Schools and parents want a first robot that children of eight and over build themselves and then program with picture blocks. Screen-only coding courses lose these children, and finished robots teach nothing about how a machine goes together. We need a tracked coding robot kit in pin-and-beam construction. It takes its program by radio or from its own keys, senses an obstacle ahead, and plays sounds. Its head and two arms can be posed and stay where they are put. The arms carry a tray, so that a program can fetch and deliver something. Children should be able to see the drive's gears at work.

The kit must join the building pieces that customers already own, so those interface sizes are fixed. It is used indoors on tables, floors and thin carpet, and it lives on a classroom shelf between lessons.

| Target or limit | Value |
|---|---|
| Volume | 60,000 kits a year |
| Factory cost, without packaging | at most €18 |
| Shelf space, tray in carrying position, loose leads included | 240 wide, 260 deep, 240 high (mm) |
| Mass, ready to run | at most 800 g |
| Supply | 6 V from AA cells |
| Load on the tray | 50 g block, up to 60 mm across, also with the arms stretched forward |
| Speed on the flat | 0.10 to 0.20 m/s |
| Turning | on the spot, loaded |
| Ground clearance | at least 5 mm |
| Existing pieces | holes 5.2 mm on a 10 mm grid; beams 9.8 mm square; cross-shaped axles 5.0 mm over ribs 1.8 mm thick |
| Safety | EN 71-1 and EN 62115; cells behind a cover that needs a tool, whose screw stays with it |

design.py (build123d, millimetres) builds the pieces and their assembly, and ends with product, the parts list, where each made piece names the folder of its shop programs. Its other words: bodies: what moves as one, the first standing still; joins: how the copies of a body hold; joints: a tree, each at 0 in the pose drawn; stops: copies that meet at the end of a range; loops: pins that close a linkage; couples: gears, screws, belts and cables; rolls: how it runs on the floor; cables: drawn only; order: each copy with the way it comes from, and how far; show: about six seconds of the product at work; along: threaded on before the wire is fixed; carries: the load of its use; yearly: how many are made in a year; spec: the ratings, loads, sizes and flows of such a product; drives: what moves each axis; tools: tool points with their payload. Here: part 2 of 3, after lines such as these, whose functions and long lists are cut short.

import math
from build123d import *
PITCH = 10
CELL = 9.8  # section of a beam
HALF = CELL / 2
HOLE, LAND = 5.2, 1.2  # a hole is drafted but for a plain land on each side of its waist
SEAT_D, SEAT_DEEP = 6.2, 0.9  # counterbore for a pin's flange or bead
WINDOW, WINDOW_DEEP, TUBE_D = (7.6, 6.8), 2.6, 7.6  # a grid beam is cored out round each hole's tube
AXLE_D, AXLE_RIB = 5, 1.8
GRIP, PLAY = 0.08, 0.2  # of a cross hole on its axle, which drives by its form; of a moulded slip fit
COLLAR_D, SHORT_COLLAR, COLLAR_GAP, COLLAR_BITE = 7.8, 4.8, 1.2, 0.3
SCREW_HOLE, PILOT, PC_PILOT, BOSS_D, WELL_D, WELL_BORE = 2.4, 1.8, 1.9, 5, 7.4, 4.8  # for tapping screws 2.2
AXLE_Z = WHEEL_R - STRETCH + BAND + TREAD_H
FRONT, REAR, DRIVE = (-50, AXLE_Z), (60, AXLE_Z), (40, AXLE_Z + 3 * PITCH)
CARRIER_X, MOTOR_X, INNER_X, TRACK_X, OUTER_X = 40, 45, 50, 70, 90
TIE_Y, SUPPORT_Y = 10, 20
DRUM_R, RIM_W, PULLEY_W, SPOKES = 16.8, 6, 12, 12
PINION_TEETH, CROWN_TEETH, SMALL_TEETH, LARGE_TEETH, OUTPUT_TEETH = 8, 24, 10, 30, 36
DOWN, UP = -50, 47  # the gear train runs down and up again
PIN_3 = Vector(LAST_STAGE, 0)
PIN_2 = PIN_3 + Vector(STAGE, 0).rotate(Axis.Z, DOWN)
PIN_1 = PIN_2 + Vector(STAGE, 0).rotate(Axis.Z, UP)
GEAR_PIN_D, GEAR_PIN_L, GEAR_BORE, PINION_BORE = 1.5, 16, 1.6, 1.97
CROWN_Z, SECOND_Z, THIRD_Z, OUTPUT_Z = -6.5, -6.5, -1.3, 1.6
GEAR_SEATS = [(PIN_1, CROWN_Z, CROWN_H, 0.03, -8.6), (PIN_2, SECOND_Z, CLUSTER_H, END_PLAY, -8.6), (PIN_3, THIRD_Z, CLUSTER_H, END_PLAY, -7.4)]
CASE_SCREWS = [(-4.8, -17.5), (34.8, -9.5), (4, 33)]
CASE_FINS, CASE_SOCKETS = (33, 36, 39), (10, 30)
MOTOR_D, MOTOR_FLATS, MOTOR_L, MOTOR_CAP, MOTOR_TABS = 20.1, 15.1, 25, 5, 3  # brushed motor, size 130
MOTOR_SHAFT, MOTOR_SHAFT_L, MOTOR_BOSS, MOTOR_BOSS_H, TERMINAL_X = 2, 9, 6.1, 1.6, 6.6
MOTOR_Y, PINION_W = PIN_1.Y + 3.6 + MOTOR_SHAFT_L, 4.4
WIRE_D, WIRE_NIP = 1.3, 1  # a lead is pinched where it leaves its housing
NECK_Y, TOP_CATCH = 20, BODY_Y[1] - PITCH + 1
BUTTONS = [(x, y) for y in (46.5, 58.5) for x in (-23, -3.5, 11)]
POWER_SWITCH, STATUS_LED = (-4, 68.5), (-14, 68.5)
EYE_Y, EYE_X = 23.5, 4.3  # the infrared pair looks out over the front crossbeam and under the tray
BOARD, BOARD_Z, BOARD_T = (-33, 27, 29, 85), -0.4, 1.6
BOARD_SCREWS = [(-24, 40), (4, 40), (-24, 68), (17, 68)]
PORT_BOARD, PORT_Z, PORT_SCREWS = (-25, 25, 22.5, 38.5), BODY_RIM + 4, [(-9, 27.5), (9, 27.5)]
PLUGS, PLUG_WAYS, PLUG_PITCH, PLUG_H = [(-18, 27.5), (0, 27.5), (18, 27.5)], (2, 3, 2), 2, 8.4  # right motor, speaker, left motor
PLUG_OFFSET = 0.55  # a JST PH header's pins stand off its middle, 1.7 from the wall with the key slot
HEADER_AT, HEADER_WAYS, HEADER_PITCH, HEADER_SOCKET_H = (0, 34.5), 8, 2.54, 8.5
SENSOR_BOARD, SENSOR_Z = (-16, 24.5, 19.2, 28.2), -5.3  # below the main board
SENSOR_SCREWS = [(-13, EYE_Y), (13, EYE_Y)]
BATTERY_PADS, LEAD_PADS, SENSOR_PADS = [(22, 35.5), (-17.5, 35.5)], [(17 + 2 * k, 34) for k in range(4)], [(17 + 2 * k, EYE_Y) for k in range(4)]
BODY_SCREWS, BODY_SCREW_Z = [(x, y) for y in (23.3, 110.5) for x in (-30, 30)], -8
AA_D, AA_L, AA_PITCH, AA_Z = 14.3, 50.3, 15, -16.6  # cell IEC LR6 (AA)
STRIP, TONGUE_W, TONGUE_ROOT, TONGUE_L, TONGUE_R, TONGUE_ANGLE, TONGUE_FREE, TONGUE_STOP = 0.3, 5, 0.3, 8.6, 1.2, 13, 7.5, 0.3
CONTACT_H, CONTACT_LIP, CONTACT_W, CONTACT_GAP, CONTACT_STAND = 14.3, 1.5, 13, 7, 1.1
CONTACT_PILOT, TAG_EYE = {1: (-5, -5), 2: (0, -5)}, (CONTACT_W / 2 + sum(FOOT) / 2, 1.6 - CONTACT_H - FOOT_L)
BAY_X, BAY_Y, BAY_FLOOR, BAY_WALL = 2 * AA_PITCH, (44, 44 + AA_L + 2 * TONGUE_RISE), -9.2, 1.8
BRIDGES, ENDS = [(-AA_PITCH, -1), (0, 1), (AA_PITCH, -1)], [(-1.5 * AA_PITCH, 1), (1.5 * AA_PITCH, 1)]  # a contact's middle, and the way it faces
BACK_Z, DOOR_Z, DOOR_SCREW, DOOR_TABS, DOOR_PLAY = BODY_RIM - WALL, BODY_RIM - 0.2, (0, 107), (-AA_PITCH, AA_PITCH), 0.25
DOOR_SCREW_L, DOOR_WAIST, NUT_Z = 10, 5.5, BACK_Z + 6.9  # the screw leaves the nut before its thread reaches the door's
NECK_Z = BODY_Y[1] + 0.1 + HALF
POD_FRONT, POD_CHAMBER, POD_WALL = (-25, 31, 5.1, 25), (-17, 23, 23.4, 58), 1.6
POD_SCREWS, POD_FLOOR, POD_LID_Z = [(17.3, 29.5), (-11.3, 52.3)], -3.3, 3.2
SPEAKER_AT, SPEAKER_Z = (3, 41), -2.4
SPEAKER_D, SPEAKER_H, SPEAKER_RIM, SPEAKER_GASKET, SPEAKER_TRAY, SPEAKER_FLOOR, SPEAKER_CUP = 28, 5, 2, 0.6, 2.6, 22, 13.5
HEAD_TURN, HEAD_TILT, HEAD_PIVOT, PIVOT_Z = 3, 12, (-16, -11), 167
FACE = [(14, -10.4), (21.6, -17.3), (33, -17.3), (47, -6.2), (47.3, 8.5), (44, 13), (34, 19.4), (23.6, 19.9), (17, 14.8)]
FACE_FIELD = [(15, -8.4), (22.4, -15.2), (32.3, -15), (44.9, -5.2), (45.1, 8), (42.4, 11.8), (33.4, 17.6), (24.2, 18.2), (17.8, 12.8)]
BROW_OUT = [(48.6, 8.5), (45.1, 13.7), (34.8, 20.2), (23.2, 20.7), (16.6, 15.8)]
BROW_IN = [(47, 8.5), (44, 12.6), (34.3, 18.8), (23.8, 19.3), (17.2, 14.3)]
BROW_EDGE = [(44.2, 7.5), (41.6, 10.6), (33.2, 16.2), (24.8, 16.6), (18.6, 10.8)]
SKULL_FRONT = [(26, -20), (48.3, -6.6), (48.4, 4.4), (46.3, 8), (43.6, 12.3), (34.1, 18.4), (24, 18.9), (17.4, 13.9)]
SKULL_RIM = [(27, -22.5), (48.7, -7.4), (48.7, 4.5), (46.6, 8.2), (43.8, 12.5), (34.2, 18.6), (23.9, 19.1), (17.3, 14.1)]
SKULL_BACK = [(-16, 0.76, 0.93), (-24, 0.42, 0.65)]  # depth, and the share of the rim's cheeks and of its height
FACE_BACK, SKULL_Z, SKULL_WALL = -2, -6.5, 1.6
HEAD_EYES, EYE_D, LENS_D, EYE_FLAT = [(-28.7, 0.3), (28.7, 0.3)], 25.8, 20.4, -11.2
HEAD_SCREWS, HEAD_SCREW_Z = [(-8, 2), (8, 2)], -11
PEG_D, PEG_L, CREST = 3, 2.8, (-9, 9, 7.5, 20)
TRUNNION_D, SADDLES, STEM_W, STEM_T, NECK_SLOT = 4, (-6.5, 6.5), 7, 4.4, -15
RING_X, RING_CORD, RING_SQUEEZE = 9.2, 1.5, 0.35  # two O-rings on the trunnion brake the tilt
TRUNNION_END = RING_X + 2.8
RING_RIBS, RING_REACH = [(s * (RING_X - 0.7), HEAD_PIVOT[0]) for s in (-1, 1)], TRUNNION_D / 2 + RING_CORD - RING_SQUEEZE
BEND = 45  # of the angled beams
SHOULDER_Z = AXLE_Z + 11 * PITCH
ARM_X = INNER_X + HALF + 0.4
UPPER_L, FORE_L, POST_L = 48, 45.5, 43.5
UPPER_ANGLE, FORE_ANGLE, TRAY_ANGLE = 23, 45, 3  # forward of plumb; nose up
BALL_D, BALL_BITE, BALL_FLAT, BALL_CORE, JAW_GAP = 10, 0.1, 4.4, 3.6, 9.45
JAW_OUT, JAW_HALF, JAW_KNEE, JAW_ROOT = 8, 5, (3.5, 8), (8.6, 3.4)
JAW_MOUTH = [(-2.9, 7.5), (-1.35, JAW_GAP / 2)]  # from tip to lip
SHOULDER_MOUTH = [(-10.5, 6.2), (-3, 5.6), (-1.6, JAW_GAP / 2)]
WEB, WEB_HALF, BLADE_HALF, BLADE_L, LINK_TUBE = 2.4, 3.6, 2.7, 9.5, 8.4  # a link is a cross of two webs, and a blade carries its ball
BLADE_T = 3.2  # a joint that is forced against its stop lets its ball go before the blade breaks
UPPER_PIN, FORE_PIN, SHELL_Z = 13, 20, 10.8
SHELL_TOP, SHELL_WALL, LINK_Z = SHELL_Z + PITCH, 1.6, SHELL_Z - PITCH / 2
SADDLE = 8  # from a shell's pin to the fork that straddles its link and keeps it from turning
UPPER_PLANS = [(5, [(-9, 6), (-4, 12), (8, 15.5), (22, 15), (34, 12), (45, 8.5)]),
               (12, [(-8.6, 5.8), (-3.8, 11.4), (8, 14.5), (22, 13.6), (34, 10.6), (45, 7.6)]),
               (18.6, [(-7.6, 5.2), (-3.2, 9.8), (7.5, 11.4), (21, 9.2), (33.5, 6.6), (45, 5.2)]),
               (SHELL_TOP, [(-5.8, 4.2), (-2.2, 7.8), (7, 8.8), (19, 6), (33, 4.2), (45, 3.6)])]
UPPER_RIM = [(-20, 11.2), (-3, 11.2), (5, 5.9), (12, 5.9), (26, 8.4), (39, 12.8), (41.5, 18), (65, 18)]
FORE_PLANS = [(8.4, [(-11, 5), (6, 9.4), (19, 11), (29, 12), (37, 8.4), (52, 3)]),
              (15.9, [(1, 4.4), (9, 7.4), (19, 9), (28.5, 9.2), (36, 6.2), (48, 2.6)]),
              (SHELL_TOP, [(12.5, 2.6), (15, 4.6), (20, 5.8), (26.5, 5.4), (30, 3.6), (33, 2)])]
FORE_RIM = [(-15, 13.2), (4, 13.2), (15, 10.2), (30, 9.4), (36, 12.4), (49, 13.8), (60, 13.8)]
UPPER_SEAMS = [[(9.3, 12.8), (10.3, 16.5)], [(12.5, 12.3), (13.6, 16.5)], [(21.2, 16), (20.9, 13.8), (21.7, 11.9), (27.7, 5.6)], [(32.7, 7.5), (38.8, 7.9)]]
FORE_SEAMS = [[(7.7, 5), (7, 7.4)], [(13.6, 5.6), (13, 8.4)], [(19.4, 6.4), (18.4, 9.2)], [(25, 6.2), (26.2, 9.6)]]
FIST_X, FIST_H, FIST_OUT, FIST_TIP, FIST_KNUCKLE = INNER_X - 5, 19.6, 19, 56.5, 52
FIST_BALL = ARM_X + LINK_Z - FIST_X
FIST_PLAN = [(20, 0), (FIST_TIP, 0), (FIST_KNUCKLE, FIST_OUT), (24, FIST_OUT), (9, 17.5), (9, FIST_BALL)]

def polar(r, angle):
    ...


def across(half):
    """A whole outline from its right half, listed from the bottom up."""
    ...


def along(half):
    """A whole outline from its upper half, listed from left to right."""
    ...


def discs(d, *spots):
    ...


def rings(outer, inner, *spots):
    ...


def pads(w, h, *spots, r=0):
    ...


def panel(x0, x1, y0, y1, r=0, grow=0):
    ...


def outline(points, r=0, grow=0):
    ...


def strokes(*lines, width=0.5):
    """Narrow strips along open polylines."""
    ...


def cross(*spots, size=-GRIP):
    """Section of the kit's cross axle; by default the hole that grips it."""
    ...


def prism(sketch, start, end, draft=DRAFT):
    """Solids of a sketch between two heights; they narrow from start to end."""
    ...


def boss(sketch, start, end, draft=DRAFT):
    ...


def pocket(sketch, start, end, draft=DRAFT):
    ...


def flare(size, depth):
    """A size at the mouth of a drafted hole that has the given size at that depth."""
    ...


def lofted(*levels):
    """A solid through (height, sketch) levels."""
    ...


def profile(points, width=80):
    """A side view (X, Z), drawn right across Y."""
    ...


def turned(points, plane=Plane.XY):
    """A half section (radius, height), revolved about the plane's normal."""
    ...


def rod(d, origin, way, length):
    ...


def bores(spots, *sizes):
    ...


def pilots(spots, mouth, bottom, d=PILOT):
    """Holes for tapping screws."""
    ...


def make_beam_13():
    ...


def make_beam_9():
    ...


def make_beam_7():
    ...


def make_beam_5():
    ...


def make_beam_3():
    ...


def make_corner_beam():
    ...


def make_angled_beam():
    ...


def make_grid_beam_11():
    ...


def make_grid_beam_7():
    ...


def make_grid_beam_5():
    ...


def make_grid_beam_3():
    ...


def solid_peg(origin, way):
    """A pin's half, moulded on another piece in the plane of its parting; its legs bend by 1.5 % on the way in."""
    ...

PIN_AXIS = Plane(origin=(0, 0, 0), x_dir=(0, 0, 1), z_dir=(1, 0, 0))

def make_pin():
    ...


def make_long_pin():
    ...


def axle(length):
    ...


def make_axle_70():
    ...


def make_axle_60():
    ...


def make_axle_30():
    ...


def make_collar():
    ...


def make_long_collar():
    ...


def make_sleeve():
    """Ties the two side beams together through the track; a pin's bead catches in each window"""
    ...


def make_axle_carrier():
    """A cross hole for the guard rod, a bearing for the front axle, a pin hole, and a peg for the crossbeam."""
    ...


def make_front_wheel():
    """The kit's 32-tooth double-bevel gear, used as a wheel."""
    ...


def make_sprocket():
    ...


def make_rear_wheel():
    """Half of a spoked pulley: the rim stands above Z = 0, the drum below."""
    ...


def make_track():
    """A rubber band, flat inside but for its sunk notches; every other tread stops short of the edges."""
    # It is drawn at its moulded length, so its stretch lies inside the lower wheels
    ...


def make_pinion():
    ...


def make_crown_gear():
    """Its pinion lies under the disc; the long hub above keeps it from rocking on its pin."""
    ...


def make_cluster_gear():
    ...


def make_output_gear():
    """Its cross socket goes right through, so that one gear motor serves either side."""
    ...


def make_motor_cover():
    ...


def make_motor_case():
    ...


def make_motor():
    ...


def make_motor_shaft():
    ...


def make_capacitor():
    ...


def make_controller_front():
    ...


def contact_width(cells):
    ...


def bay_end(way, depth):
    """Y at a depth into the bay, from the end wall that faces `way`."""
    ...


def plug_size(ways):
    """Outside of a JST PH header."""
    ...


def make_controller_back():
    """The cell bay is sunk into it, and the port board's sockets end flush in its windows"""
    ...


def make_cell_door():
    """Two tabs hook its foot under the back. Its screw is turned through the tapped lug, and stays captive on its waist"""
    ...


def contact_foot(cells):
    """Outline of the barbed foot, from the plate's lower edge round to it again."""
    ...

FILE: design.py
def contact(cells, tag=False):
    """A plate with a spring tongue for each cell, and a foot that latches it in"""
    places, width = [(k - (cells - 1) / 2) * AA_PITCH for k in range(cells)], contact_width(cells)
    centre, way = Vector(-TONGUE_ROOT, STRIP + TONGUE_R), Vector(*polar(TONGUE_L, 180 - TONGUE_ANGLE))
    inner, outer = ([centre + Vector(*polar(r, -90 - TONGUE_ANGLE * share)) for share in (0, 0.5, 1)] for r in (TONGUE_R, TONGUE_R + STRIP))
    with BuildPart() as part:
        with BuildSketch():
            add(panel(-width / 2, width / 2, -CONTACT_H, CONTACT_LIP))
            add(pads(CONTACT_GAP, 2 * CONTACT_H, *[(x, -CONTACT_H) for x in places], r=0.4), mode=Mode.SUBTRACT)
            add(pads(TONGUE_W, TONGUE_ROOT, *[(x, -TONGUE_ROOT / 2) for x in places]))
            add(outline(contact_foot(cells)))
            add(discs(1.5, CONTACT_PILOT[cells]), mode=Mode.SUBTRACT)
            if tag:
                add(discs(1.2, TAG_EYE), mode=Mode.SUBTRACT)
        extrude(amount=STRIP)
        with BuildSketch(*[Plane.YZ.offset(x) for x in places]):
            with BuildLine():
                ThreePointArc(*inner)
                Polyline(inner[-1], inner[-1] + way, outer[-1] + way, outer[-1])
                ThreePointArc(*outer)
                Line(outer[0], inner[0])
            make_face()
        extrude(amount=TONGUE_W / 2, both=True)
    return part.part


def make_bridge_contact():
    return contact(2)


def make_end_contact():
    return contact(1, tag=True)


def row(count, pitch):
    return [((k - (count - 1) / 2) * pitch, 0) for k in range(count)]


TACT_LEGS, SWITCH_LEGS, HEADER_LEGS, DIODE_LEGS = [(x, y) for x in (-3.25, 3.25) for y in (-2.25, 2.25)], row(3, 2.5), row(HEADER_WAYS, HEADER_PITCH), [(0, -1.27), (0, 1.27)]


def legs_at(legs, *spots):
    return [(x + u, y + v) for x, y in spots for u, v in legs]


def make_main_board():
    with BuildPart() as part:
        boss(panel(*BOARD, r=2), 0, BOARD_T, 0)
        pocket(discs(SCREW_HOLE, *BOARD_SCREWS), 0, BOARD_T, 0)
        pocket(discs(1, *legs_at(TACT_LEGS, *BUTTONS), *legs_at(HEADER_LEGS, HEADER_AT)), 0, BOARD_T, 0)
        pocket(discs(0.9, *legs_at(SWITCH_LEGS, POWER_SWITCH), *legs_at(DIODE_LEGS, STATUS_LED), *LEAD_PADS), 0, BOARD_T, 0)
    return part.part


def make_port_board():
    with BuildPart() as part:
        boss(panel(*PORT_BOARD, r=2), 0, BOARD_T, 0)
        pocket(discs(SCREW_HOLE, *PORT_SCREWS), 0, BOARD_T, 0)
        pocket(discs(1, *legs_at(HEADER_LEGS, HEADER_AT), *BATTERY_PADS), 0, BOARD_T, 0)
        pocket(discs(0.9, *[leg for spot, ways in zip(PLUGS, PLUG_WAYS) for leg in legs_at(row(ways, PLUG_PITCH), spot)]), 0, BOARD_T, 0)
    return part.part


def make_sensor_board():
    with BuildPart() as part:
        boss(panel(*SENSOR_BOARD, r=2), 0, BOARD_T, 0)
        pocket(discs(SCREW_HOLE, *SENSOR_SCREWS), 0, BOARD_T, 0)
        pocket(discs(0.9, *legs_at(DIODE_LEGS, (-EYE_X, EYE_Y), (EYE_X, EYE_Y)), *SENSOR_PADS), 0, BOARD_T, 0)
    return part.part


# ---- Bought electrical parts
def make_tact_switch():
    with BuildPart() as part:
        boss(pads(6, 6), 0, 3.1, 0)
        boss(pads(5.7, 5.7), 3.1, 3.5, 0)
        boss(discs(0.8, *[(x, y) for x in (-2.3, 2.3) for y in (-2.3, 2.3)]), 3.5, 3.7, 0)
        pocket(discs(3.7), 3.5, 2.2, 0)
        boss(pads(0.3, 0.7, *TACT_LEGS), 1.3, -3.5, 0)
        boss(pads(6.5, 0.7, (0, -2.25), (0, 2.25)), 1, 1.3, 0)
    return part.part


def make_tact_button():
    with BuildPart() as part:
        boss(discs(3.5), 2.7, 6, 0)
        chamfer(part.edges().group_by(Axis.Z)[-1], 0.15)
    return part.part


def make_slide_switch():
    with BuildPart() as part:
        boss(pads(8.5, 3.7), 0, 3.5, 0)
        pocket(pads(4.2, 1.7), 3.5, 2.5, 0)
        boss(pads(0.6, 0.4, *SWITCH_LEGS), 0, -3.2, 0)
    return part.part


def make_slide_lever():
    with BuildPart() as part:
        boss(pads(2, 1.5, (-1, 0)), 2.55, 7.5, 0)
    return part.part


def make_diode():
    """A leaded 5 mm package."""
    with BuildPart() as part:
        boss(discs(5.8), 0, 1, 0)
        boss(discs(5), 1, 8.6, 0)
        fillet(part.edges().group_by(Axis.Z)[-1], 2.45)
        boss(pads(0.5, 0.5, *DIODE_LEGS), 0, -3, 0)
    return part.part


def socket(ways):
    """JST PH header, with its key slot."""
    w, h = plug_size(ways)
    with BuildPart() as part:
        boss(pads(w, h, (0, PLUG_OFFSET)), 0, 6, 0)
        pocket(pads(w - 1, h - 1, (0, PLUG_OFFSET)) + pads(w - 4.7, 2, (0, PLUG_OFFSET - 2)), 6, 1.5, 0)
        boss(pads(0.5, 0.5, *row(ways, PLUG_PITCH)), 5, -3.4, 0)
    return part.part


def plug(ways):
    """JST PH housing, with its key."""
    w, h = plug_size(ways)
    with BuildPart() as part:
        boss(pads(w - 0.96, h - 0.96, (0, PLUG_OFFSET)) + pads(w - 4.9, 1, (0, PLUG_OFFSET - 1.7)), 1.5, 6, 0)
        boss(pads(w - 0.1, h, (0, PLUG_OFFSET)), 6, PLUG_H, 0)
        pocket(pads(0.5, 0.5, *row(ways, PLUG_PITCH)), 1.5, 5.5, 0)
    return part.part


def make_socket():
    return socket(2)


def make_plug():
    return plug(2)


def make_speaker_socket():
    return socket(3)


def make_speaker_plug():
    """Three ways wide, so that it enters neither motor's socket; its middle way is empty."""
    return plug(3)


def make_header_socket():
    with BuildPart() as part:
        boss(pads(HEADER_WAYS * HEADER_PITCH, 2.5), 0, HEADER_SOCKET_H, 0)
        pocket(pads(0.64, 0.64, *HEADER_LEGS), HEADER_SOCKET_H, 2, 0)
        boss(pads(0.6, 0.4, *HEADER_LEGS), 0, -3, 0)
    return part.part


def make_header():
    """A board stacker: long square pins through two bars."""
    top = BOARD_Z - HEADER_SOCKET_H - PORT_Z - BOARD_T
    with BuildPart() as part:
        for start in (0, top - 2.7):
            boss(pads(HEADER_WAYS * HEADER_PITCH, 2.5), start, start + 2.5, 0)
        boss(pads(0.64, 0.64, *HEADER_LEGS), -3, top + 5.5, 0)
    return part.part


def make_speaker():
    rim, floor, seat = SPEAKER_D / 2 - SPEAKER_RIM - 0.8, SPEAKER_FLOOR / 2, -SPEAKER_GASKET
    with BuildPart() as part:
        add(turned([(0, -SPEAKER_TRAY), (floor, -SPEAKER_TRAY), (rim, seat), (SPEAKER_D / 2, seat), (SPEAKER_D / 2, seat - 0.5), (rim + 0.5, seat - 0.5), (floor + 0.4, -SPEAKER_TRAY - 0.5), (0, -SPEAKER_TRAY - 0.5)]))
        boss(rings(SPEAKER_D, SPEAKER_D - 2 * SPEAKER_RIM), seat, 0, 0)  # gasket
        pocket(discs(2.2, *[polar(8.9, 60 * k) for k in range(6)]), seat, -SPEAKER_H, 0)
        boss(discs(SPEAKER_CUP), -SPEAKER_TRAY, -SPEAKER_H, 0)  # magnet
        boss(pads(5.1, 3.6, (0, -8.9)), -SPEAKER_TRAY - 0.5, -SPEAKER_TRAY - 1.1, 0)  # terminals
    return part.part


def make_speaker_cone():
    rim, seat, low = SPEAKER_D / 2 - SPEAKER_RIM - 0.02, -SPEAKER_GASKET, 0.6 - SPEAKER_TRAY
    line = [(0, low + 1.2), (2.5, low + 0.9), (4.9, low), (9.2, seat), (10.2, seat + 0.2), (11.2, seat), (rim, seat)]
    with BuildPart() as part:
        add(turned([*line, *[(r, z + 0.25) for r, z in reversed(line)]]))
    return part.part


def make_cell():
    r = AA_D / 2
    with BuildPart() as part:
        add(turned([(0, 0), (r - 0.4, 0), (r, 0.5), (r, AA_L - 1.7), (r - 0.4, AA_L - 1.2), (2.55, AA_L - 1.2), (2.55, AA_L), (0, AA_L)]))
    return part.part


def screw(d, length, head_d, head_h, tip_d, tip_l):
    """A pan head screw with a cross recess."""
    with BuildPart() as part:
        add(turned([(0, -length), (tip_d / 2, -length), (d / 2, tip_l - length), (d / 2, 0), (head_d / 2, 0), (head_d / 2, head_h * 0.55), (head_d / 3, head_h), (0, head_h)]))
        pocket(pads(head_d * 0.55, 0.6) + pads(0.6, head_d * 0.55), head_h, head_h * 0.35, 0)
    return part.part


def make_short_screw():
    return screw(2.2, 6, 4.2, 1.8, 0.4, 1.76)


def make_screw():
    return screw(2.2, 9.5, 4.2, 1.8, 0.4, 1.76)


def make_friction_ring():
    with BuildPart() as part:
        Torus((TRUNNION_D + RING_CORD) / 2, RING_CORD / 2)
    return part.part


def make_door_screw():
    """Captive screw, DIN 7964: a waist under the head, and M3 at the tip."""
    with BuildPart() as part:
        add(screw(3, DOOR_SCREW_L, 5.6, 2.4, 2.3, 0.36))
        pocket(rings(4, 2.2), 0, -DOOR_WAIST, 0)
    return part.part


def make_door_nut():
    with BuildPart() as part:
        with BuildSketch():
            RegularPolygon(5.5 / 2, 6, major_radius=False)
            Circle(1.5, mode=Mode.SUBTRACT)
        extrude(amount=2.4)
    return part.part


def make_gear_pin():
    with BuildPart() as part:
        boss(discs(GEAR_PIN_D), 0, GEAR_PIN_L, 0)
        chamfer(part.edges().filter_by(GeomType.CIRCLE), 0.15)
    return part.part


# ---- Speaker unit
POD_SOCKETS, POD_PINS, POD_FINS = [k * PITCH for k in range(-2, 3)], [(-PITCH, NECK_Y), (PITCH, NECK_Y)], (-2.8, 0, 2.8)


def make_speaker_housing():
    front, right = POD_FRONT[2], POD_FRONT[1]
    with BuildPart() as part:
        boss(panel(*POD_FRONT, r=1) + panel(*POD_CHAMBER[:2], front + 1, POD_CHAMBER[3], r=5), HALF, -HALF)
        for z in POD_FINS:
            boss(panel(right - 1, right + 4, front + 0.2, POD_FRONT[3] - 0.2), z - 0.55, z + 0.55, 0)
        pocket(panel(*POD_FRONT, grow=-POD_WALL), HALF, POD_FLOOR)
        pocket(panel(*POD_CHAMBER, r=3.4, grow=-POD_WALL), HALF, POD_FLOOR)
        # five pin sockets in front, two upright ones behind them
        boss(pads(TUBE_D, 8, *[(x, front + 4.8) for x in POD_SOCKETS]), POD_FLOOR - 0.5, 0)
        add([rod(TUBE_D - 0.1, (x, front + 0.8, 0), (0, 1, 0), 7.9) for x in POD_SOCKETS])
        add([rod(d, (x, front - 1, 0), (0, 1, 0), depth + 1) for x in POD_SOCKETS for d, depth in ((HOLE, CELL), (SEAT_D, SEAT_DEEP))], mode=Mode.SUBTRACT)
        boss(discs(8.4, *POD_PINS), POD_FLOOR, HALF)
        for mouth in (HALF, -HALF):
            bores(POD_PINS, mouth, 0)
        # the speaker sounds downward through a grille
        boss(rings(SPEAKER_D + 2.8, SPEAKER_D - 2 * SPEAKER_RIM, SPEAKER_AT), POD_FLOOR, SPEAKER_Z + 1.4, 0)
        pocket(discs(SPEAKER_D + 0.3, SPEAKER_AT), SPEAKER_Z + 1.4, SPEAKER_Z, 0)
        pocket(pads(30, 1.8, *[(SPEAKER_AT[0], SPEAKER_AT[1] + 3.4 * k) for k in range(-2, 3)]) & discs(21, SPEAKER_AT), POD_FLOOR, -HALF, 0)
        boss(discs(BOSS_D + 1, *POD_SCREWS), POD_FLOOR, POD_LID_Z)
        pilots(POD_SCREWS, POD_LID_Z, POD_FLOOR, PC_PILOT)
    return part.part


def make_speaker_lid():
    """Its ring backs the glued speaker, and a keyhole pinches the two leads"""
    x, y = SPEAKER_AT
    with BuildPart() as part:
        boss(panel(*POD_CHAMBER, r=3.2, grow=-POD_WALL - 0.2), POD_LID_Z, HALF - 0.1, 0)
        rim = SPEAKER_Z + SPEAKER_GASKET + 0.5 + PLAY
        add(turned([(12.4, POD_LID_Z), (14, POD_LID_Z), (13.9, rim), (12.5, rim)], Plane((x, y, 0))))
        pocket(discs(SCREW_HOLE, *POD_SCREWS) + pads(4.4, WIRE_NIP, (x + 0.5, y + 8.9)) + discs(2, (x + 3, y + 8.9)), HALF, POD_LID_Z, 0)
    return part.part


# ---- Head
def brow(inner):
    return outline([*BROW_OUT, *[(-x, y) for x, y in reversed(BROW_OUT)], *[(-x, y) for x, y in inner], *reversed(inner)])


def eye(grow=0):
    return discs(EYE_D + 2 * grow, *HEAD_EYES) & panel(-60, 60, EYE_FLAT - grow, 30)


def make_face_plate():
    with BuildPart() as part:
        boss(outline(across(FACE)), FACE_BACK, -0.6, 0)
        add(lofted((-0.6, outline(across(FACE_FIELD))), (0.3, outline(across(FACE_FIELD), grow=-0.7))))
        boss(brow(BROW_EDGE), FACE_BACK, -0.4, 0)
        add(lofted((-0.4, brow(BROW_EDGE)), (1.8, outline(brow_crown()))))
        boss(brow(BROW_IN) - panel(CREST[0] - 0.3, CREST[1] + 0.3, 0, 30), FACE_BACK, -4.9, 0)  # the brow's skirt laps over the skull
        pocket(eye(0.15), 2, FACE_BACK, 0)
        pocket(outline(across([(8, -2), (12.6, 9.6)])), 0.3, -0.3, 0)  # the nose
        pocket(pads(23, 0.7, (0, 7)) + pads(10, 1, (0, -7.2)), 0.3, -0.7, 0)
        boss(discs(BOSS_D, *HEAD_SCREWS), FACE_BACK, HEAD_SCREW_Z)  # these pass through the skull's front, so two screws close the whole head
        pilots(HEAD_SCREWS, HEAD_SCREW_Z, FACE_BACK - 0.5)
    return part.part


def brow_crown():
    """The flat front of the brow, between its two chamfers."""
    outer, inner = ([(a + (c - a) * share, b + (d - b) * share) for (a, b), (c, d) in zip(BROW_OUT, BROW_EDGE)] for share in (0.25, 0.65))
    return [*outer, *[(-x, y) for x, y in reversed(outer)], *[(-x, y) for x, y in inner], *reversed(inner)]


def skull_front(wall=0):
    return lofted((SKULL_Z, outline(across(SKULL_RIM), grow=-wall)), (FACE_BACK - wall, outline(across(SKULL_FRONT), grow=-wall)))


def skull_back(wall=0):
    levels, hump = [(SKULL_Z, 1, 1), (SKULL_Z - 1.2, 0.997, 0.997), SKULL_BACK[0], (SKULL_BACK[1][0] + wall, *SKULL_BACK[1][1:])], SKULL_RIM[-2][0]
    return lofted(*[(z, outline(across([(min(x, hump + (x - hump) * wide), y * high) for x, y in SKULL_RIM]), grow=-wall * 1.1)) for z, wide, high in levels])


def trunnion_seat():
    return rod(TRUNNION_D + PLAY, (-PITCH, *HEAD_PIVOT), (1, 0, 0), 2 * PITCH)


def neck_slot():
    """Its end stops the head's tilt."""
    return prism(pads(STEM_W + 0.5, 8, (0, SKULL_RIM[0][1])), SKULL_Z, NECK_SLOT)[0]

def make_head_front():
    inner = FACE_BACK - SKULL_WALL
    with BuildPart() as part:
        add(skull_front())
        boss(panel(*CREST, r=1), SKULL_Z, -2.6, 4)
        boss(pads(9, 3, (0, CREST[3] - 0.3)), SKULL_Z, -3.4, 4)
        add(skull_front(SKULL_WALL), mode=Mode.SUBTRACT)
        pocket(panel(*CREST, grow=-SKULL_WALL), SKULL_Z, -4.2, 4)
        boss(eye(), FACE_BACK, 0.6, 0)
        pocket(discs(LENS_D, *HEAD_EYES), 0.6, FACE_BACK, 0)
        fillet(part.edges().group_by(Axis.Z)[-1], 0.6)  # the bezels' lips
        pocket(discs(LENS_D - 3, *HEAD_EYES), FACE_BACK, inner, 0)
        pocket(outline(across([(14.6, -19.4), (16.4, -17), (12.4, -12)])), FACE_BACK, FACE_BACK - 0.4, 0)  # chin panel, and a chevron on each side of it
        pocket(strokes(*[[(s * 18, -19.2), (s * 19.4, -17.2), (s * 15.6, -13.2)] for s in (-1, 1)], width=0.7), FACE_BACK, FACE_BACK - 0.3, 0)
        pocket(discs(BOSS_D + PLAY, *HEAD_SCREWS), FACE_BACK, inner, 0)
        boss(pads(2.2, 7.2, *[(x, HEAD_PIVOT[0]) for x in SADDLES]), inner + 0.5, HEAD_PIVOT[1] + 0.1)
        boss(pads(3.2, 4, *RING_RIBS), inner + 0.5, HEAD_PIVOT[1] + RING_REACH)
        add(trunnion_seat(), mode=Mode.SUBTRACT)
    return part.part


def make_head_back():
    back = SKULL_BACK[1][0]
    with BuildPart() as part:
        add(skull_back())
        boss(panel(*CREST, r=1), SKULL_Z, -16, 4)
        boss(pads(9, 3, (0, CREST[3] - 0.3)), SKULL_Z, -14, 4)
        add(skull_back(SKULL_WALL), mode=Mode.SUBTRACT)
        pocket(panel(*CREST, grow=-SKULL_WALL), SKULL_Z, -14.4, 4)
        with BuildPart(mode=Mode.PRIVATE) as saddles:
            boss(pads(2.4, 9, *[(x, HEAD_PIVOT[0] - 0.8) for x in SADDLES]), back + 1, HEAD_PIVOT[1] - 0.1)
            boss(pads(3.2, 4, *RING_RIBS), back + 1, HEAD_PIVOT[1] - RING_REACH)
            add(skull_back(SKULL_WALL / 2), mode=Mode.INTERSECT)
        add(saddles.part)
        add(trunnion_seat(), mode=Mode.SUBTRACT)
        add(neck_slot(), mode=Mode.SUBTRACT)
        boss(discs(WELL_D, *HEAD_SCREWS), back + 1, HEAD_SCREW_Z)
        pocket(discs(WELL_BORE, *HEAD_SCREWS), back, HEAD_SCREW_Z - 2.6)
        pocket(discs(SCREW_HOLE, *HEAD_SCREWS), HEAD_SCREW_Z - 2.6, HEAD_SCREW_Z, 0)
    return part.part


def make_eye_lens():
    """A dished reflector; the pupil sits at its bottom."""
    r = (LENS_D - PLAY) / 2
    with BuildPart() as part:
        with BuildSketch(Plane.XZ):
            with BuildLine():
                Polyline((r - 1.8, 0), (r - 0.3, 0), (r, 0.3), (r, 2), (r - 1.2, 2))
                ThreePointArc((r - 1.2, 2), (7, 0.7), (4.6, 0))
                Polyline((4.6, 0), (PEG_D / 2, 0), (PEG_D / 2, -1.8), (4.6, -1.8))
                ThreePointArc((4.6, -1.8), (6.7, -1.2), (r - 1.8, 0))
            make_face()
        revolve(axis=Axis.Z)
    return part.part


def make_pupil():
    with BuildPart() as part:
        boss(discs(9), 0, 1.2, 3)
        boss(pads(5.8, 5.8, r=1.8), 1.2, 2, 0)
        chamfer(part.faces().sort_by(Axis.Z)[-1].edges(), 0.5)
        boss(discs(PEG_D - PLAY), 0, -PEG_L, 0)
    return part.part


STEM_L = PIVOT_Z - NECK_Z - PITCH - HALF  # up to the trunnion


def make_neck_stem():
    """Lies along Y from its foot at the origin: a friction peg below, two wings, and a trunnion on top."""
    upward = Plane((0, 0, 0), x_dir=(0, 0, 1), z_dir=(0, 1, 0))
    shaft = [(TRUNNION_D / 2, RING_X + 1.1), (TRUNNION_D / 2 + 0.7, RING_X + 1.1), (TRUNNION_D / 2 + 0.7, TRUNNION_END), (0, TRUNNION_END)]
    with BuildPart() as part:
        boss(panel(-STEM_W / 2, STEM_W / 2, 0.5, STEM_L), -STEM_T / 2, STEM_T / 2, 0)
        boss(outline(across([(3, 14), (11, 17.5), (12, STEM_L - 8.2)])), -1.1, 1.1, 0)
        for s in (-1, 1):
            pocket(Sketch([outline([(k * 4.8, 16.4), (k * 10, 18.5), (k * 10.4, STEM_L - 9.4), (k * 4.8, STEM_L - 9.4)]).face() for k in (-1, 1)]), s * 1.1, s * 0.55, 0)
            pocket(pads(1.1, 13, (-1.6, 12), (1.6, 12)), s * STEM_T / 2, s * (STEM_T / 2 - 0.4), 0)  # flutes
        add(turned([(0, 0), (HALF - 0.1, 0), (HALF - 0.1, 1.3), (0, 2.4)], upward))
        add(solid_peg((0, PITCH / 2 - HALF, 0), (0, -1, 0)))
        add(rod(STEM_T, (-STEM_W / 2, STEM_L, 0), (1, 0, 0), STEM_W))
        add(Pos(0, STEM_L) * turned([*[(r, -z) for r, z in reversed(shaft)], *shaft], PIN_AXIS))
    return part.part


# ---- Arms
def jaws(mouth):
    """A ball socket about the origin, open toward -X and to both sides; `mouth` is the inside of a jaw, from its tip to its lip."""
    (tip, gap), (root, _) = mouth[0], JAW_ROOT
    with BuildPart() as part:
        boss(outline(along([(tip - 1, JAW_OUT), JAW_KNEE, JAW_ROOT])), 0, JAW_HALF)
        with BuildSketch(Plane.XZ):
            with BuildLine():
                Polyline((tip + JAW_HALF, JAW_HALF), (root - 2, JAW_HALF), (root + 0.2, WEB_HALF), (root + 0.2, 0), (tip, 0))
                RadiusArc((tip, 0), (tip + JAW_HALF, JAW_HALF), JAW_HALF)
            make_face()
        extrude(amount=2 * JAW_OUT, both=True, mode=Mode.INTERSECT)
        gape = [(tip - 2, gap), *mouth, (0, JAW_GAP / 2)]
        add(lofted(*[(z, outline(along([(x, flare(2 * y, z) / 2) for x, y in gape])) + discs(flare(JAW_GAP, z))) for z in (0, JAW_HALF)]), mode=Mode.SUBTRACT)
        mirror(about=Plane.XY)
        Sphere(BALL_D / 2 - BALL_BITE, mode=Mode.SUBTRACT)
    return part.part


def ball(*cores):
    """A ball about the origin, flat and cored out at its poles; each core is (side, depth)."""
    with BuildPart() as part:
        Sphere(BALL_D / 2)
        for side, depth in cores:
            pocket(discs(BALL_D), side * BALL_FLAT, side * BALL_D, 0)
            pocket(discs(BALL_CORE), side * BALL_FLAT, side * (BALL_FLAT - depth))
    return part.part


HUB_BALL = ARM_X + LINK_Z - INNER_X - HALF  # from the beam's face


def make_shoulder_hub():
    """A ball on a stub of cross axle, which is pushed into the end of the shoulder beam"""
    with BuildPart() as part:
        add(Pos(1 - HALF, 0) * axle(CELL + 2))
        add(turned([(0, 0), (COLLAR_D / 2 - 0.3, 0), (COLLAR_D / 2 - 0.3, 0.7), (AXLE_D / 2 + 0.1, 0.9), (AXLE_D / 2 + 0.1, 2.6), (0, 2.6)], PIN_AXIS))
        add(PIN_AXIS * Pos(0, 0, HUB_BALL) * ball((1, 6.5)))
    return part.part


def link(length, pin_x, mouth):
    """A socket at the origin, a tube for the shell's pin, and a ball at the far end."""
    (root, _), blade = JAW_ROOT, length - BLADE_L
    with BuildPart() as part:
        boss(outline(along([(JAW_KNEE[0] + 1.5, JAW_OUT - 2), (pin_x, WEB_HALF), (blade - 3, WEB_HALF - 0.6), (blade, WEB / 2)])), 0, WEB / 2, 0)
        pocket(discs(JAW_GAP + 2), 0, WEB / 2, 0)
        with BuildPart(mode=Mode.PRIVATE) as web:
            boss(outline(along([(root - 1, WEB / 2), (blade - 6, WEB / 2), (blade - 2, BLADE_T / 2), (length - BALL_CORE / 2 - 1, BLADE_T / 2)])), 0, WEB_HALF)
            add(profile([(0, 0), (length, 0), (length, BLADE_HALF), (blade + 2, BLADE_HALF), (blade - 4, WEB_HALF), (0, WEB_HALF)]), mode=Mode.INTERSECT)
        add(web.part)
        boss(discs(LINK_TUBE, (pin_x, 0)), 0, HALF)
        bores([(pin_x, 0)], HALF, 0)
        mirror(about=Plane.XY)
        add(jaws(mouth))
        add(Pos(length, 0) * ball(*[(side, BALL_FLAT - WEB / 2) for side in (-1, 1)]))
    return part.part


def make_upper_arm():
    return link(UPPER_L, UPPER_PIN, SHOULDER_MOUTH)


def make_forearm():
    return link(FORE_L, FORE_PIN, JAW_MOUTH)


def shell_plan(half, wall):
    """Two curved flanks between straight ends."""
    flank = [(x + wall * ((k == 0) - (k == len(half) - 1)), max(y - wall, 0.3)) for k, (x, y) in enumerate(half)]
    other = [(x, -y) for x, y in flank]
    with BuildSketch() as sketch:
        with BuildLine():
            Spline(*other)
            Line(other[-1], flank[-1])
            Spline(*reversed(flank))
            Line(flank[0], other[0])
        make_face()
    return sketch.sketch


def shell_body(plans, wall=0):
    """The outer body of an arm shell, or the room `wall` inside it."""
    low, top = plans[0][0], plans[-1][0]
    return lofted(*[(z - wall * (z - low) / (top - low), shell_plan(half, wall)) for z, half in plans])


def under(rim):
    """All that lies inboard of a shell's rim."""
    return profile([(rim[0][0], -30), (rim[-1][0], -30), *reversed(rim)])


def shell_socket(x):
    boss(discs(8.2, (x, 0)), SHELL_TOP - 0.5, SHELL_Z + 0.1)
    for mouth in (SHELL_TOP, SHELL_Z):
        bores([(x, 0)], mouth, SHELL_TOP - PITCH / 2, SEAT_DEEP + 0.1)
    boss(pads(1.6, 6.6, (x + SADDLE, 0)), SHELL_TOP - 1.2, LINK_Z + WEB / 2 + 0.3)
    pocket(pads(2, WEB + PLAY, (x + SADDLE, 0)), LINK_Z, LINK_Z + WEB_HALF + PLAY)


def seams(plans, lines, rivets, ledge):
    """Grooves and rivet marks in both flanks of a shell, and a ledge that runs along them between two stations."""
    level, half = plans[1]
    with BuildPart() as grooves:
        for s in (-1, 1):
            boss(strokes(*[[(x, s * y) for x, y in line] for line in lines], width=0.7) + discs(1.1, *[(x, s * y) for x, y in rivets]), plans[0][0] + 0.5, SHELL_TOP + 1, 0)
        add(shell_body(plans, 0.3), mode=Mode.SUBTRACT)
        boss(panel(*ledge, -20, 20) - shell_plan(half, 0.35), level, SHELL_TOP, 0)
    return grooves.part


def make_upper_shell():
    tail = UPPER_RIM[-1][1]
    with BuildPart() as part:
        add(shell_body(UPPER_PLANS))
        add(seams(UPPER_PLANS, UPPER_SEAMS, [(0.2, 11.9), (19, 11.9)], (-3, 21)), mode=Mode.SUBTRACT)
        add(profile([(21, SHELL_TOP + 1), (21, SHELL_TOP), (23, SHELL_TOP - 0.6), (60, SHELL_TOP - 0.6), (60, SHELL_TOP + 1)]), mode=Mode.SUBTRACT)
        add(shell_body(UPPER_PLANS, SHELL_WALL + 0.4), mode=Mode.SUBTRACT)
        add(under(UPPER_RIM), mode=Mode.SUBTRACT)
        boss(discs(10.6, (UPPER_L, 0)), tail, SHELL_TOP - 0.6, 8)  # cap over the elbow
        pocket(discs(1.2, (UPPER_L + 2.5, 0), (27, 0)), SHELL_TOP - 0.6, SHELL_TOP - 0.9, 0)
        pocket(outline(along([(-4.8, 3.6), (-1.6, 6.9), (6.8, 7.7), (8.6, 7.4)])), SHELL_TOP, SHELL_TOP - 0.3, 0)  # label field
        shell_socket(UPPER_PIN)
    return part.part


def make_forearm_shell():
    with BuildPart() as part:
        add(shell_body(FORE_PLANS))
        add(seams(FORE_PLANS, FORE_SEAMS, [(27.4, 6.2)], (7, 42)), mode=Mode.SUBTRACT)
        add(shell_body(FORE_PLANS, SHELL_WALL), mode=Mode.SUBTRACT)
        add(under(FORE_RIM), mode=Mode.SUBTRACT)
        pocket(panel(-15, -0.8, -10, 10) + panel(48.2, 60, -10, 10), 0, SHELL_TOP, 0)  # blunt ends
        shell_socket(FORE_PIN)
    return part.part


FIST_SIDE = [(6, 6.6), (13, 8.4), (24, FIST_H / 2), (FIST_TIP + 4, FIST_H / 2)]
FIST_ROOM = [(11.8, -1), (FIST_TIP - 1.9, -1), (FIST_KNUCKLE - 1.7, FIST_OUT - 2.2), (24, FIST_OUT - 2.2), (12, FIST_OUT - 3.4)]
POST_PLANE = Plane((POST_L, 0, INNER_X - FIST_X), x_dir=(1, 0, 0), z_dir=(0, 1, 0))


def fist_front(grow, back):
    """The fist seen from above, from `back` forward, with its front and its outer face moved out."""
    return profile([(back, 0), (FIST_TIP + grow, 0), (FIST_KNUCKLE + grow * 0.75, FIST_OUT + grow), (back, FIST_OUT + grow)])


def jaw_dimple(side, length):
    return rod(5, (0.3, side * (JAW_OUT - 0.8), FIST_BALL), (0, side, 0), length)


def make_fist():
    """Three fingers round a hollow palm; turned over, it is the other hand. X forward from the wrist, Z outward."""
    with BuildPart() as part:
        add(lofted(*[(z, outline(along(FIST_SIDE), grow=-inset)) for z, inset in ((0, 0), (FIST_OUT - 1, 0.2), (FIST_OUT + 0.5, 1.7))]))
        add(profile(FIST_PLAN), mode=Mode.INTERSECT)
        with BuildPart(mode=Mode.PRIVATE) as creases:
            boss(panel(27, FIST_TIP + 4, -4, 4), FIST_OUT + 1, 0)
            add(fist_front(-0.5, 20), mode=Mode.SUBTRACT)
        add(creases.part, mode=Mode.SUBTRACT)
        with BuildPart(mode=Mode.PRIVATE) as finger:
            boss(panel(28, FIST_TIP + 4, -3.1, 3.1), 0, FIST_OUT + 2)
            add(fist_front(0.8, 20), mode=Mode.INTERSECT)
        add(finger.part)
        add(prism(outline(along([(x, y - 2.3) for x, y in FIST_SIDE])), -1, FIST_OUT)[0] & profile(FIST_ROOM), mode=Mode.SUBTRACT)
        with BuildPart(mode=Mode.PRIVATE) as ribs:
            boss(pads(12, 1.4, (FIST_KNUCKLE + 2, -3.5), (FIST_KNUCKLE + 2, 3.5)), FIST_OUT - 1.5, 0.5)
            add(fist_front(-1, 40), mode=Mode.INTERSECT)
        add(ribs.part)
        add([POST_PLANE * s for s in prism(cross(), -FIST_H, FIST_H, 0)], mode=Mode.SUBTRACT)
        for end in (-WEB_HALF, WEB / 2):  # the wrist
            boss(panel(JAW_ROOT[0] - 1, FIST_ROOM[-1][0] + 0.4, -JAW_ROOT[1], JAW_ROOT[1]), FIST_BALL, FIST_BALL + end)
        add(Pos(0, 0, FIST_BALL) * jaws(JAW_MOUTH))
        add([jaw_dimple(s, 2) for s in (-1, 1)], mode=Mode.SUBTRACT)
    return part.part


# ---- Places
SIDES = (-1, 1)  # the robot's right, then its left
HAND = {-1: "right", 1: "left"}


def place(origin, x=(1, 0, 0), z=(0, 0, 1)):
    return Plane(origin=origin, x_dir=x, z_dir=z).location


def point(location, *xyz):
    return list((location * Pos(*xyz)).position)


def lying(x, y, z, angle=0):
    """A piece with its holes across the robot; its X points rearward, raised by `angle`."""
    return place((x, y, z), (0, *polar(1, angle)), (1, 0, 0))


def outward(side, x, y, z, angle=0):
    """A pin or axle across the robot, its X pointing outward."""
    return Pos(side * x, y, z) * Rot(angle, 0, 0) * Rot(0, 0, 90 - 90 * side)


def meshed(angle, teeth, way, other):
    """Angle of a tooth of the gear that lies toward `way` from a gear with a tooth at `angle`."""
    return way + 180 + (180 + (way - angle) * teeth) / other


CROWN_ANGLE = 90 - 180 / CROWN_TEETH
SECOND_ANGLE = meshed(CROWN_ANGLE, SMALL_TEETH, UP + 180, LARGE_TEETH)
THIRD_ANGLE = meshed(SECOND_ANGLE, SMALL_TEETH, DOWN + 180, LARGE_TEETH)
DRIVE_ANGLE = meshed(THIRD_ANGLE, SMALL_TEETH, 180, OUTPUT_TEETH) % (360 / OUTPUT_TEETH)
GEARBOX = {s: lying(s * MOTOR_X, *DRIVE) for s in SIDES}
MOTOR_IN_CASE = place((PIN_1.X, MOTOR_Y, 0), z=(0, -1, 0))
UPRIGHT = place((0, 0, 0), z=(0, -1, 0))  # the controller
ON_BOARD, BEHIND = (lambda spot: UPRIGHT * Pos(*spot, BOARD_Z + BOARD_T)), (lambda spot, z: UPRIGHT * Pos(*spot, z) * Rot(0, 180, 0))
CONTACT_Z = BAY_FLOOR - CONTACT_H
POD = Pos(0, 0, NECK_Z)
NECK = Pos(0, NECK_Y, PIVOT_Z) * Rot(0, 0, HEAD_TURN)
HEAD = NECK * Rot(90 + HEAD_TILT, 0, 0) * Pos(0, -HEAD_PIVOT[0], -HEAD_PIVOT[1])
COLLARBONE = [Vector(0, 0, SHOULDER_Z) + Vector(0, *polar(k * PITCH, 90 - BEND)) for k in (1, 2, 3)]
SHOULDER = COLLARBONE[2]
ELBOW = SHOULDER + Vector(0, *polar(UPPER_L, 270 - UPPER_ANGLE))
WRIST = ELBOW + Vector(0, *polar(FORE_L, 270 - FORE_ANGLE))
UPPER = {s: place(SHOULDER + (s * ARM_X, 0, 0), ELBOW - SHOULDER, (s, 0, 0)) for s in SIDES}
FORE = {s: place(ELBOW + (s * ARM_X, 0, 0), WRIST - ELBOW, (s, 0, 0)) for s in SIDES}
TRAY = Pos(WRIST) * Rot(-TRAY_ANGLE, 0, 0)
RAIL_Z = -(FIST_H + PITCH) / 2 + 0.1  # the tray's side beams, in the tray's own frame
LOW_Z = AXLE_Z - PITCH
AXIAL = {"up": Rot(0, -90, 0), "down": Rot(0, 90, 0)}

# Every pin: its place, the copy that it is pushed into first, the copies that then slide onto it, and for a long pin the one in its middle.
PINS = {"Orange pin": [], "Blue pin": [], "Black pin": [], "Long orange pin": [], "Long blue pin": [], "Long black pin": []}
for i, s in enumerate(SIDES, 1):
    inner, carrier, shell, case = f"Side beam-{i}", f"Short grid beam-{i}", "Controller front-1", [f"Motor {'case' if s > 0 else 'cover'}-{i}"]
    supports = [f"Support beam-{i}", f"Corner beam-{i}", f"Support beam-{i + 2}"]
    upper, rail = f"Upper arm-{i}", f"Tray rail-{i}"
    PINS["Orange pin"] += [
        (outward(s, INNER_X - 5, 0, AXLE_Z), shell, [inner]),
        (outward(s, INNER_X - 5, REAR[0] - 2 * PITCH, AXLE_Z), inner, [carrier]),
        (Pos(s * CARRIER_X, DRIVE[0] + CASE_SOCKETS[0], AXLE_Z + 5) * AXIAL["up"], carrier, case),
        *[(outward(s, INNER_X - 5, 0, SHOULDER_Z - k * PITCH), shell, [f"Angled beam-{i}"]) for k in (2, 4)],
        (Pos(s * PITCH, 0, NECK_Z + 15) * AXIAL["up"], f"Neck beam-{i}", ["Neck crossbeam-1"]),
        (UPPER[s] * Pos(UPPER_PIN, 0, SHELL_Z) * AXIAL["up"], upper, [f"Upper shell-{i}"]),
        (FORE[s] * Pos(FORE_PIN, 0, SHELL_Z) * AXIAL["up"], f"Forearm-{i}", [f"Forearm shell-{i}"]),
        *[(TRAY * Pos(s * INNER_X, -POST_L + k * 2 * PITCH, RAIL_Z - 5) * AXIAL["up"], f"Tray crossbeam-{n}", [rail]) for n, k in ((1, -1), (2, 1))],
        (TRAY * Pos(s * CARRIER_X, -POST_L - 4 * PITCH, RAIL_Z + 5) * AXIAL["up"], f"Tray bracket-{i}", ["Crossbeam-3"])]
    PINS["Blue pin"] += [(outward(s, OUTER_X - 5, SUPPORT_Y, AXLE_Z), supports[2], [f"Side beam-{i + 2}"])]
    PINS["Black pin"] += [(outward(s, INNER_X + 5, TIE_Y, AXLE_Z), inner, [f"Sleeve-{i}"]), (outward(s, OUTER_X - 5, TIE_Y, AXLE_Z), f"Sleeve-{i}", [f"Side beam-{i + 2}"]),
                          *[(outward(s, INNER_X - 5, at.Y, at.Z), f"Angled beam-{i}", [f"Angled beam-{i + 2}"]) for at in COLLARBONE[:2]]]
    PINS["Long orange pin"] += [
        (outward(s, INNER_X - 5, SUPPORT_Y, AXLE_Z), shell, [inner, supports[0]], inner),
        (Pos(s * CARRIER_X, DRIVE[0] + CASE_SOCKETS[1], AXLE_Z + 5) * AXIAL["down"], carrier, [*case, "Crossbeam-2"], carrier),
        (Pos(s * PITCH, NECK_Y, NECK_Z + 5) * AXIAL["down"], "Speaker housing-1", [shell, f"Neck beam-{i}"], "Speaker housing-1")]
    PINS["Long blue pin"] += [(outward(s, TRACK_X - 5, SUPPORT_Y, AXLE_Z + 2 * PITCH), supports[0], supports[1:], supports[1]),
                              (TRAY * outward(-s, -INNER_X - 5, -POST_L - 3 * PITCH, RAIL_Z), rail, [f"Tray bracket-{i}"], rail)]
    PINS["Long black pin"] += [(outward(s, TRACK_X - 5, SUPPORT_Y, AXLE_Z + PITCH), supports[0], supports[1:], supports[1]),
                               (outward(-s, 5 - INNER_X, FRONT[0] + PITCH, AXLE_Z), inner, [f"Axle carrier-{i}"], f"Axle carrier-{i}")]
PINS["Orange pin"] += [*[(Pos(x, 5, NECK_Z) * Rot(0, 0, 90) * Rot(90, 0, 0), "Speaker housing-1", ["Support beam-5"]) for x in POD_SOCKETS[1:4]],
                       (Pos(0, 0, NECK_Z + 15) * AXIAL["up"], "Short grid beam-3", ["Neck crossbeam-1"])]

if __name__ == "__main__":
    pin_, long_pin, grip, long_grip = make_pin(), make_long_pin(), make_collar(), make_long_collar()
    hub, upper_arm, ring = make_shoulder_hub(), make_upper_arm(), make_friction_ring()
    beam_13, beam_9, beam_5, beam_3, corner, angled = make_beam_13(), make_beam_9(), make_beam_5(), make_beam_3(), make_corner_beam(), make_angled_beam()
    grid_11, grid_7, grid_5, grid_3, axle_carrier = make_grid_beam_11(), make_grid_beam_7(), make_grid_beam_5(), make_grid_beam_3(), make_axle_carrier()
    axle_70, axle_60, axle_30, sleeve = make_axle_70(), make_axle_60(), make_axle_30(), make_sleeve()
    track, front_wheel, rear_wheel, sprocket = make_track(), make_front_wheel(), make_rear_wheel(), make_sprocket()
    motor_case, motor_cover, motor, motor_shaft, capacitor = make_motor_case(), make_motor_cover(), make_motor(), make_motor_shaft(), make_capacitor()
    pinion, crown, cluster, output, gear_pin = make_pinion(), make_crown_gear(), make_cluster_gear(), make_output_gear(), make_gear_pin()
    long_screw, short_screw, cell, bridge, end_contact = make_screw(), make_short_screw(), make_cell(), make_bridge_contact(), make_end_contact()
    tact, button, motor_socket, motor_plug, diode = make_tact_switch(), make_tact_button(), make_socket(), make_plug(), make_diode()
    lens, pupil, forearm, upper_shell, forearm_shell, fist = make_eye_lens(), make_pupil(), make_forearm(), make_upper_shell(), make_forearm_shell(), make_fist()
    assembly = Compound(children=[
        UPRIGHT * make_controller_front(),  # Controller front-1
        UPRIGHT * make_controller_back(),  # Controller back-1
        UPRIGHT * make_cell_door(),  # Cell door-1
        UPRIGHT * Pos(*DOOR_SCREW, BACK_Z) * Rot(180, 0, 0) * make_door_screw(),  # Door screw-1
        UPRIGHT * Pos(*DOOR_SCREW, NUT_Z) * make_door_nut(),  # Door nut-1
        UPRIGHT * Pos(0, 0, BOARD_Z) * make_main_board(),  # Main board-1
        UPRIGHT * Pos(0, 0, PORT_Z) * make_port_board(),  # Port board-1
        UPRIGHT * Pos(0, 0, SENSOR_Z) * make_sensor_board(),  # Sensor board-1
        UPRIGHT * Pos(-EYE_X, EYE_Y, SENSOR_Z + BOARD_T) * diode,  # Infrared emitter-1
        UPRIGHT * Pos(EYE_X, EYE_Y, SENSOR_Z + BOARD_T) * diode,  # Infrared receiver-1
        *[ON_BOARD(spot) * tact for spot in BUTTONS],  # Tact switch
        *[ON_BOARD(spot) * button for spot in BUTTONS],  # Tact button
        ON_BOARD(POWER_SWITCH) * make_slide_switch(),  # Power switch-1
        ON_BOARD(POWER_SWITCH) * make_slide_lever(),  # Power lever-1
        BEHIND(HEADER_AT, BOARD_Z) * make_header_socket(),  # Header socket-1
        UPRIGHT * Pos(*HEADER_AT, PORT_Z + BOARD_T) * make_header(),  # Header-1
        *[BEHIND(spot, PORT_Z) * motor_socket for spot in PLUGS[::2]],  # Socket
        *[BEHIND(spot, PORT_Z) * motor_plug for spot in PLUGS[::2]],  # Plug
        BEHIND(PLUGS[1], PORT_Z) * make_speaker_socket(),  # Speaker socket-1
        BEHIND(PLUGS[1], PORT_Z) * make_speaker_plug(),  # Speaker plug-1
        *[UPRIGHT * place((x, bay_end(way, CONTACT_STAND), CONTACT_Z), (way, 0, 0), (0, way, 0)) * bridge for x, way in BRIDGES],  # Bridge contact
        *[UPRIGHT * place((x, bay_end(way, CONTACT_STAND), CONTACT_Z), (way, 0, 0), (0, way, 0)) * end_contact for x, way in ENDS],  # End contact
        *[UPRIGHT * place(((k - 1.5) * AA_PITCH, sum(BAY_Y) / 2 - (-1) ** k * AA_L / 2, AA_Z), z=(0, (-1) ** k, 0)) * cell for k in range(4)],  # Cell
        *[UPRIGHT * Pos(*spot, z) * Rot(180, 0, 0) * short_screw for spots, z in ((BOARD_SCREWS, BOARD_Z), (SENSOR_SCREWS, SENSOR_Z)) for spot in spots],  # Short screw
        *[POD * Pos(*spot, HALF - 0.1) * short_screw for spot in POD_SCREWS],  # Short screw
        *[UPRIGHT * Pos(*spot, PORT_Z + BOARD_T) * short_screw for spot in PORT_SCREWS],  # Short screw
        *[UPRIGHT * Pos(*spot, BODY_SCREW_Z - 2) * Rot(180, 0, 0) * long_screw for spot in BODY_SCREWS],  # Screw
        *[GEARBOX[s] * Pos(*spot, 2) * long_screw for s in SIDES for spot in CASE_SCREWS],  # Screw
        *[HEAD * Pos(*spot, HEAD_SCREW_Z - 2.6) * Rot(180, 0, 0) * long_screw for spot in HEAD_SCREWS],  # Screw
        *[NECK * Pos(s * RING_X, 0, 0) * AXIAL["down"] * ring for s in SIDES],  # Friction ring
        *[GEARBOX[s] * motor_case for s in SIDES],  # Motor case
        *[GEARBOX[s] * motor_cover for s in SIDES],  # Motor cover
        *[GEARBOX[s] * MOTOR_IN_CASE * motor for s in SIDES],  # Motor
        *[GEARBOX[s] * MOTOR_IN_CASE * motor_shaft for s in SIDES],  # Motor shaft
        *[GEARBOX[s] * MOTOR_IN_CASE * Pos(0, 0, 0.5 - MOTOR_L - MOTOR_TABS) * capacitor for s in SIDES],  # Capacitor
        *[GEARBOX[s] * MOTOR_IN_CASE * Pos(0, 0, MOTOR_SHAFT_L - PINION_W) * pinion for s in SIDES],  # Pinion
        *[GEARBOX[s] * Pos(PIN_1.X, PIN_1.Y, CROWN_Z) * Rot(0, 0, CROWN_ANGLE) * crown for s in SIDES],  # Crown gear
        *[GEARBOX[s] * Pos(at.X, at.Y, z) * Rot(0, 0, angle) * cluster for s in SIDES for at, z, angle in ((PIN_2, SECOND_Z, SECOND_ANGLE), (PIN_3, THIRD_Z, THIRD_ANGLE))],  # Cluster gear
        *[GEARBOX[s] * Pos(0, 0, OUTPUT_Z) * Rot(0, 0, DRIVE_ANGLE) * output for s in SIDES],  # Output gear
        *[GEARBOX[s] * Pos(at.X, at.Y, z) * gear_pin for s in SIDES for at, *_, z in GEAR_SEATS],  # Gear pin
        *[lying(s * x, FRONT[0] + 12 * PITCH, AXLE_Z) * beam_13 for x in (INNER_X, OUTER_X) for s in SIDES],  # Side beam
        *[Pos(CARRIER_X, y, LOW_Z) * beam_9 for y in (FRONT[0] - PITCH, REAR[0] + PITCH)],  # Crossbeam
        TRAY * Pos(CARRIER_X, -POST_L - 4 * PITCH, RAIL_Z + PITCH) * beam_9,  # Crossbeam-3
        *[lying(s * CARRIER_X, *FRONT) * axle_carrier for s in SIDES],  # Axle carrier
        *[lying(s * CARRIER_X, *REAR) * grid_5 for s in SIDES],  # Short grid beam
        place((0, NECK_Y, NECK_Z + PITCH), (0, 1, 0)) * grid_5,  # Short grid beam-3

        *[lying(s * x, SUPPORT_Y, AXLE_Z + 2 * PITCH, 90) * beam_3 for x in (TRACK_X - PITCH, TRACK_X + PITCH) for s in SIDES],  # Support beam
        place((PITCH, 0, NECK_Z), z=(0, -1, 0)) * beam_3,  # Support beam-5
        *[place((s * TRACK_X, SUPPORT_Y, DRIVE[1]), (0, 0, 1), (-1, 0, 0)) * corner for s in SIDES],  # Corner beam
        *[lying(s * TRACK_X, 0, 0) * track for s in SIDES],  # Track
        *[lying(s * (TRACK_X + k * PITCH), *FRONT) * front_wheel for s in SIDES for k in (-1, 1)],  # Front wheel
        *[place((s * TRACK_X + k * (PULLEY_W - RIM_W), *REAR), (0, 1, 0), (k, 0, 0)) * rear_wheel for s in SIDES for k in (-s, s)],  # Rear wheel
        *[place((s * (TRACK_X + k * PITCH), *DRIVE), (0, *polar(1, DRIVE_ANGLE)), (-s * k, 0, 0)) * sprocket for s in SIDES for k in (-1, 1)],  # Sprocket
        *[outward(s, x, *at) * axle_70 for x, at in ((TRACK_X - 3, FRONT), (TRACK_X - 0.5, REAR)) for s in SIDES],  # Wheel axle
        *[outward(s, 62, *DRIVE, DRIVE_ANGLE) * axle_60 for s in SIDES],  # Axle
        *[TRAY * Pos(s * INNER_X, -POST_L, RAIL_Z + PITCH) * AXIAL["up"] * axle_60 for s in SIDES],  # Axle
        *[outward(s, TRACK_X, TIE_Y, AXLE_Z) * sleeve for s in SIDES],  # Sleeve
        *[outward(s, CARRIER_X - 0.3, FRONT[0] - PITCH, AXLE_Z) * axle_30 for s in SIDES],  # Short axle
        *[lying(s * (x + (PITCH + SHORT_COLLAR) / 2), *at, angle) * grip for x, at, angle in ((OUTER_X, FRONT, 0), (OUTER_X, REAR, 0), (TRACK_X + PITCH, DRIVE, DRIVE_ANGLE)) for s in SIDES],  # Collar
        *[TRAY * Pos(s * INNER_X, -POST_L, z) * long_grip for s in SIDES for z in (FIST_H / 2 + HALF, RAIL_Z - CELL)],  # Long collar
        *[lying(s * TRACK_X, *FRONT) * long_grip for s in SIDES],  # Long collar
        *[place((s * INNER_X, 0, SHOULDER_Z), (0, 0, 1), (-1, 0, 0)) * angled for s in SIDES],  # Angled beam
        *[place(COLLARBONE[1] + (s * CARRIER_X, 0, 0), (0, *polar(1, 90 - BEND)), (-1, 0, 0)) * angled for s in SIDES],  # Angled beam
        POD * make_speaker_housing(),  # Speaker housing-1
        POD * make_speaker_lid(),  # Speaker lid-1
        POD * Pos(*SPEAKER_AT, SPEAKER_Z) * Rot(180, 0, 0) * make_speaker(),  # Speaker-1
        POD * Pos(*SPEAKER_AT, SPEAKER_Z) * Rot(180, 0, 0) * make_speaker_cone(),  # Speaker cone-1
        *[place((s * PITCH, 4 * PITCH, NECK_Z + PITCH), (0, 1, 0)) * beam_5 for s in SIDES],  # Neck beam
        Pos(3 * PITCH, 0, NECK_Z + 2 * PITCH) * make_beam_7(),  # Neck crossbeam-1
        NECK * Pos(0, 0, -STEM_L) * Rot(90, 0, 0) * make_neck_stem(),  # Neck stem-1
        HEAD * make_head_front(),  # Head front-1
        HEAD * make_head_back(),  # Head back-1
        HEAD * make_face_plate(),  # Face plate-1
        *[HEAD * Pos(*spot, FACE_BACK) * lens for spot in HEAD_EYES],  # Eye lens
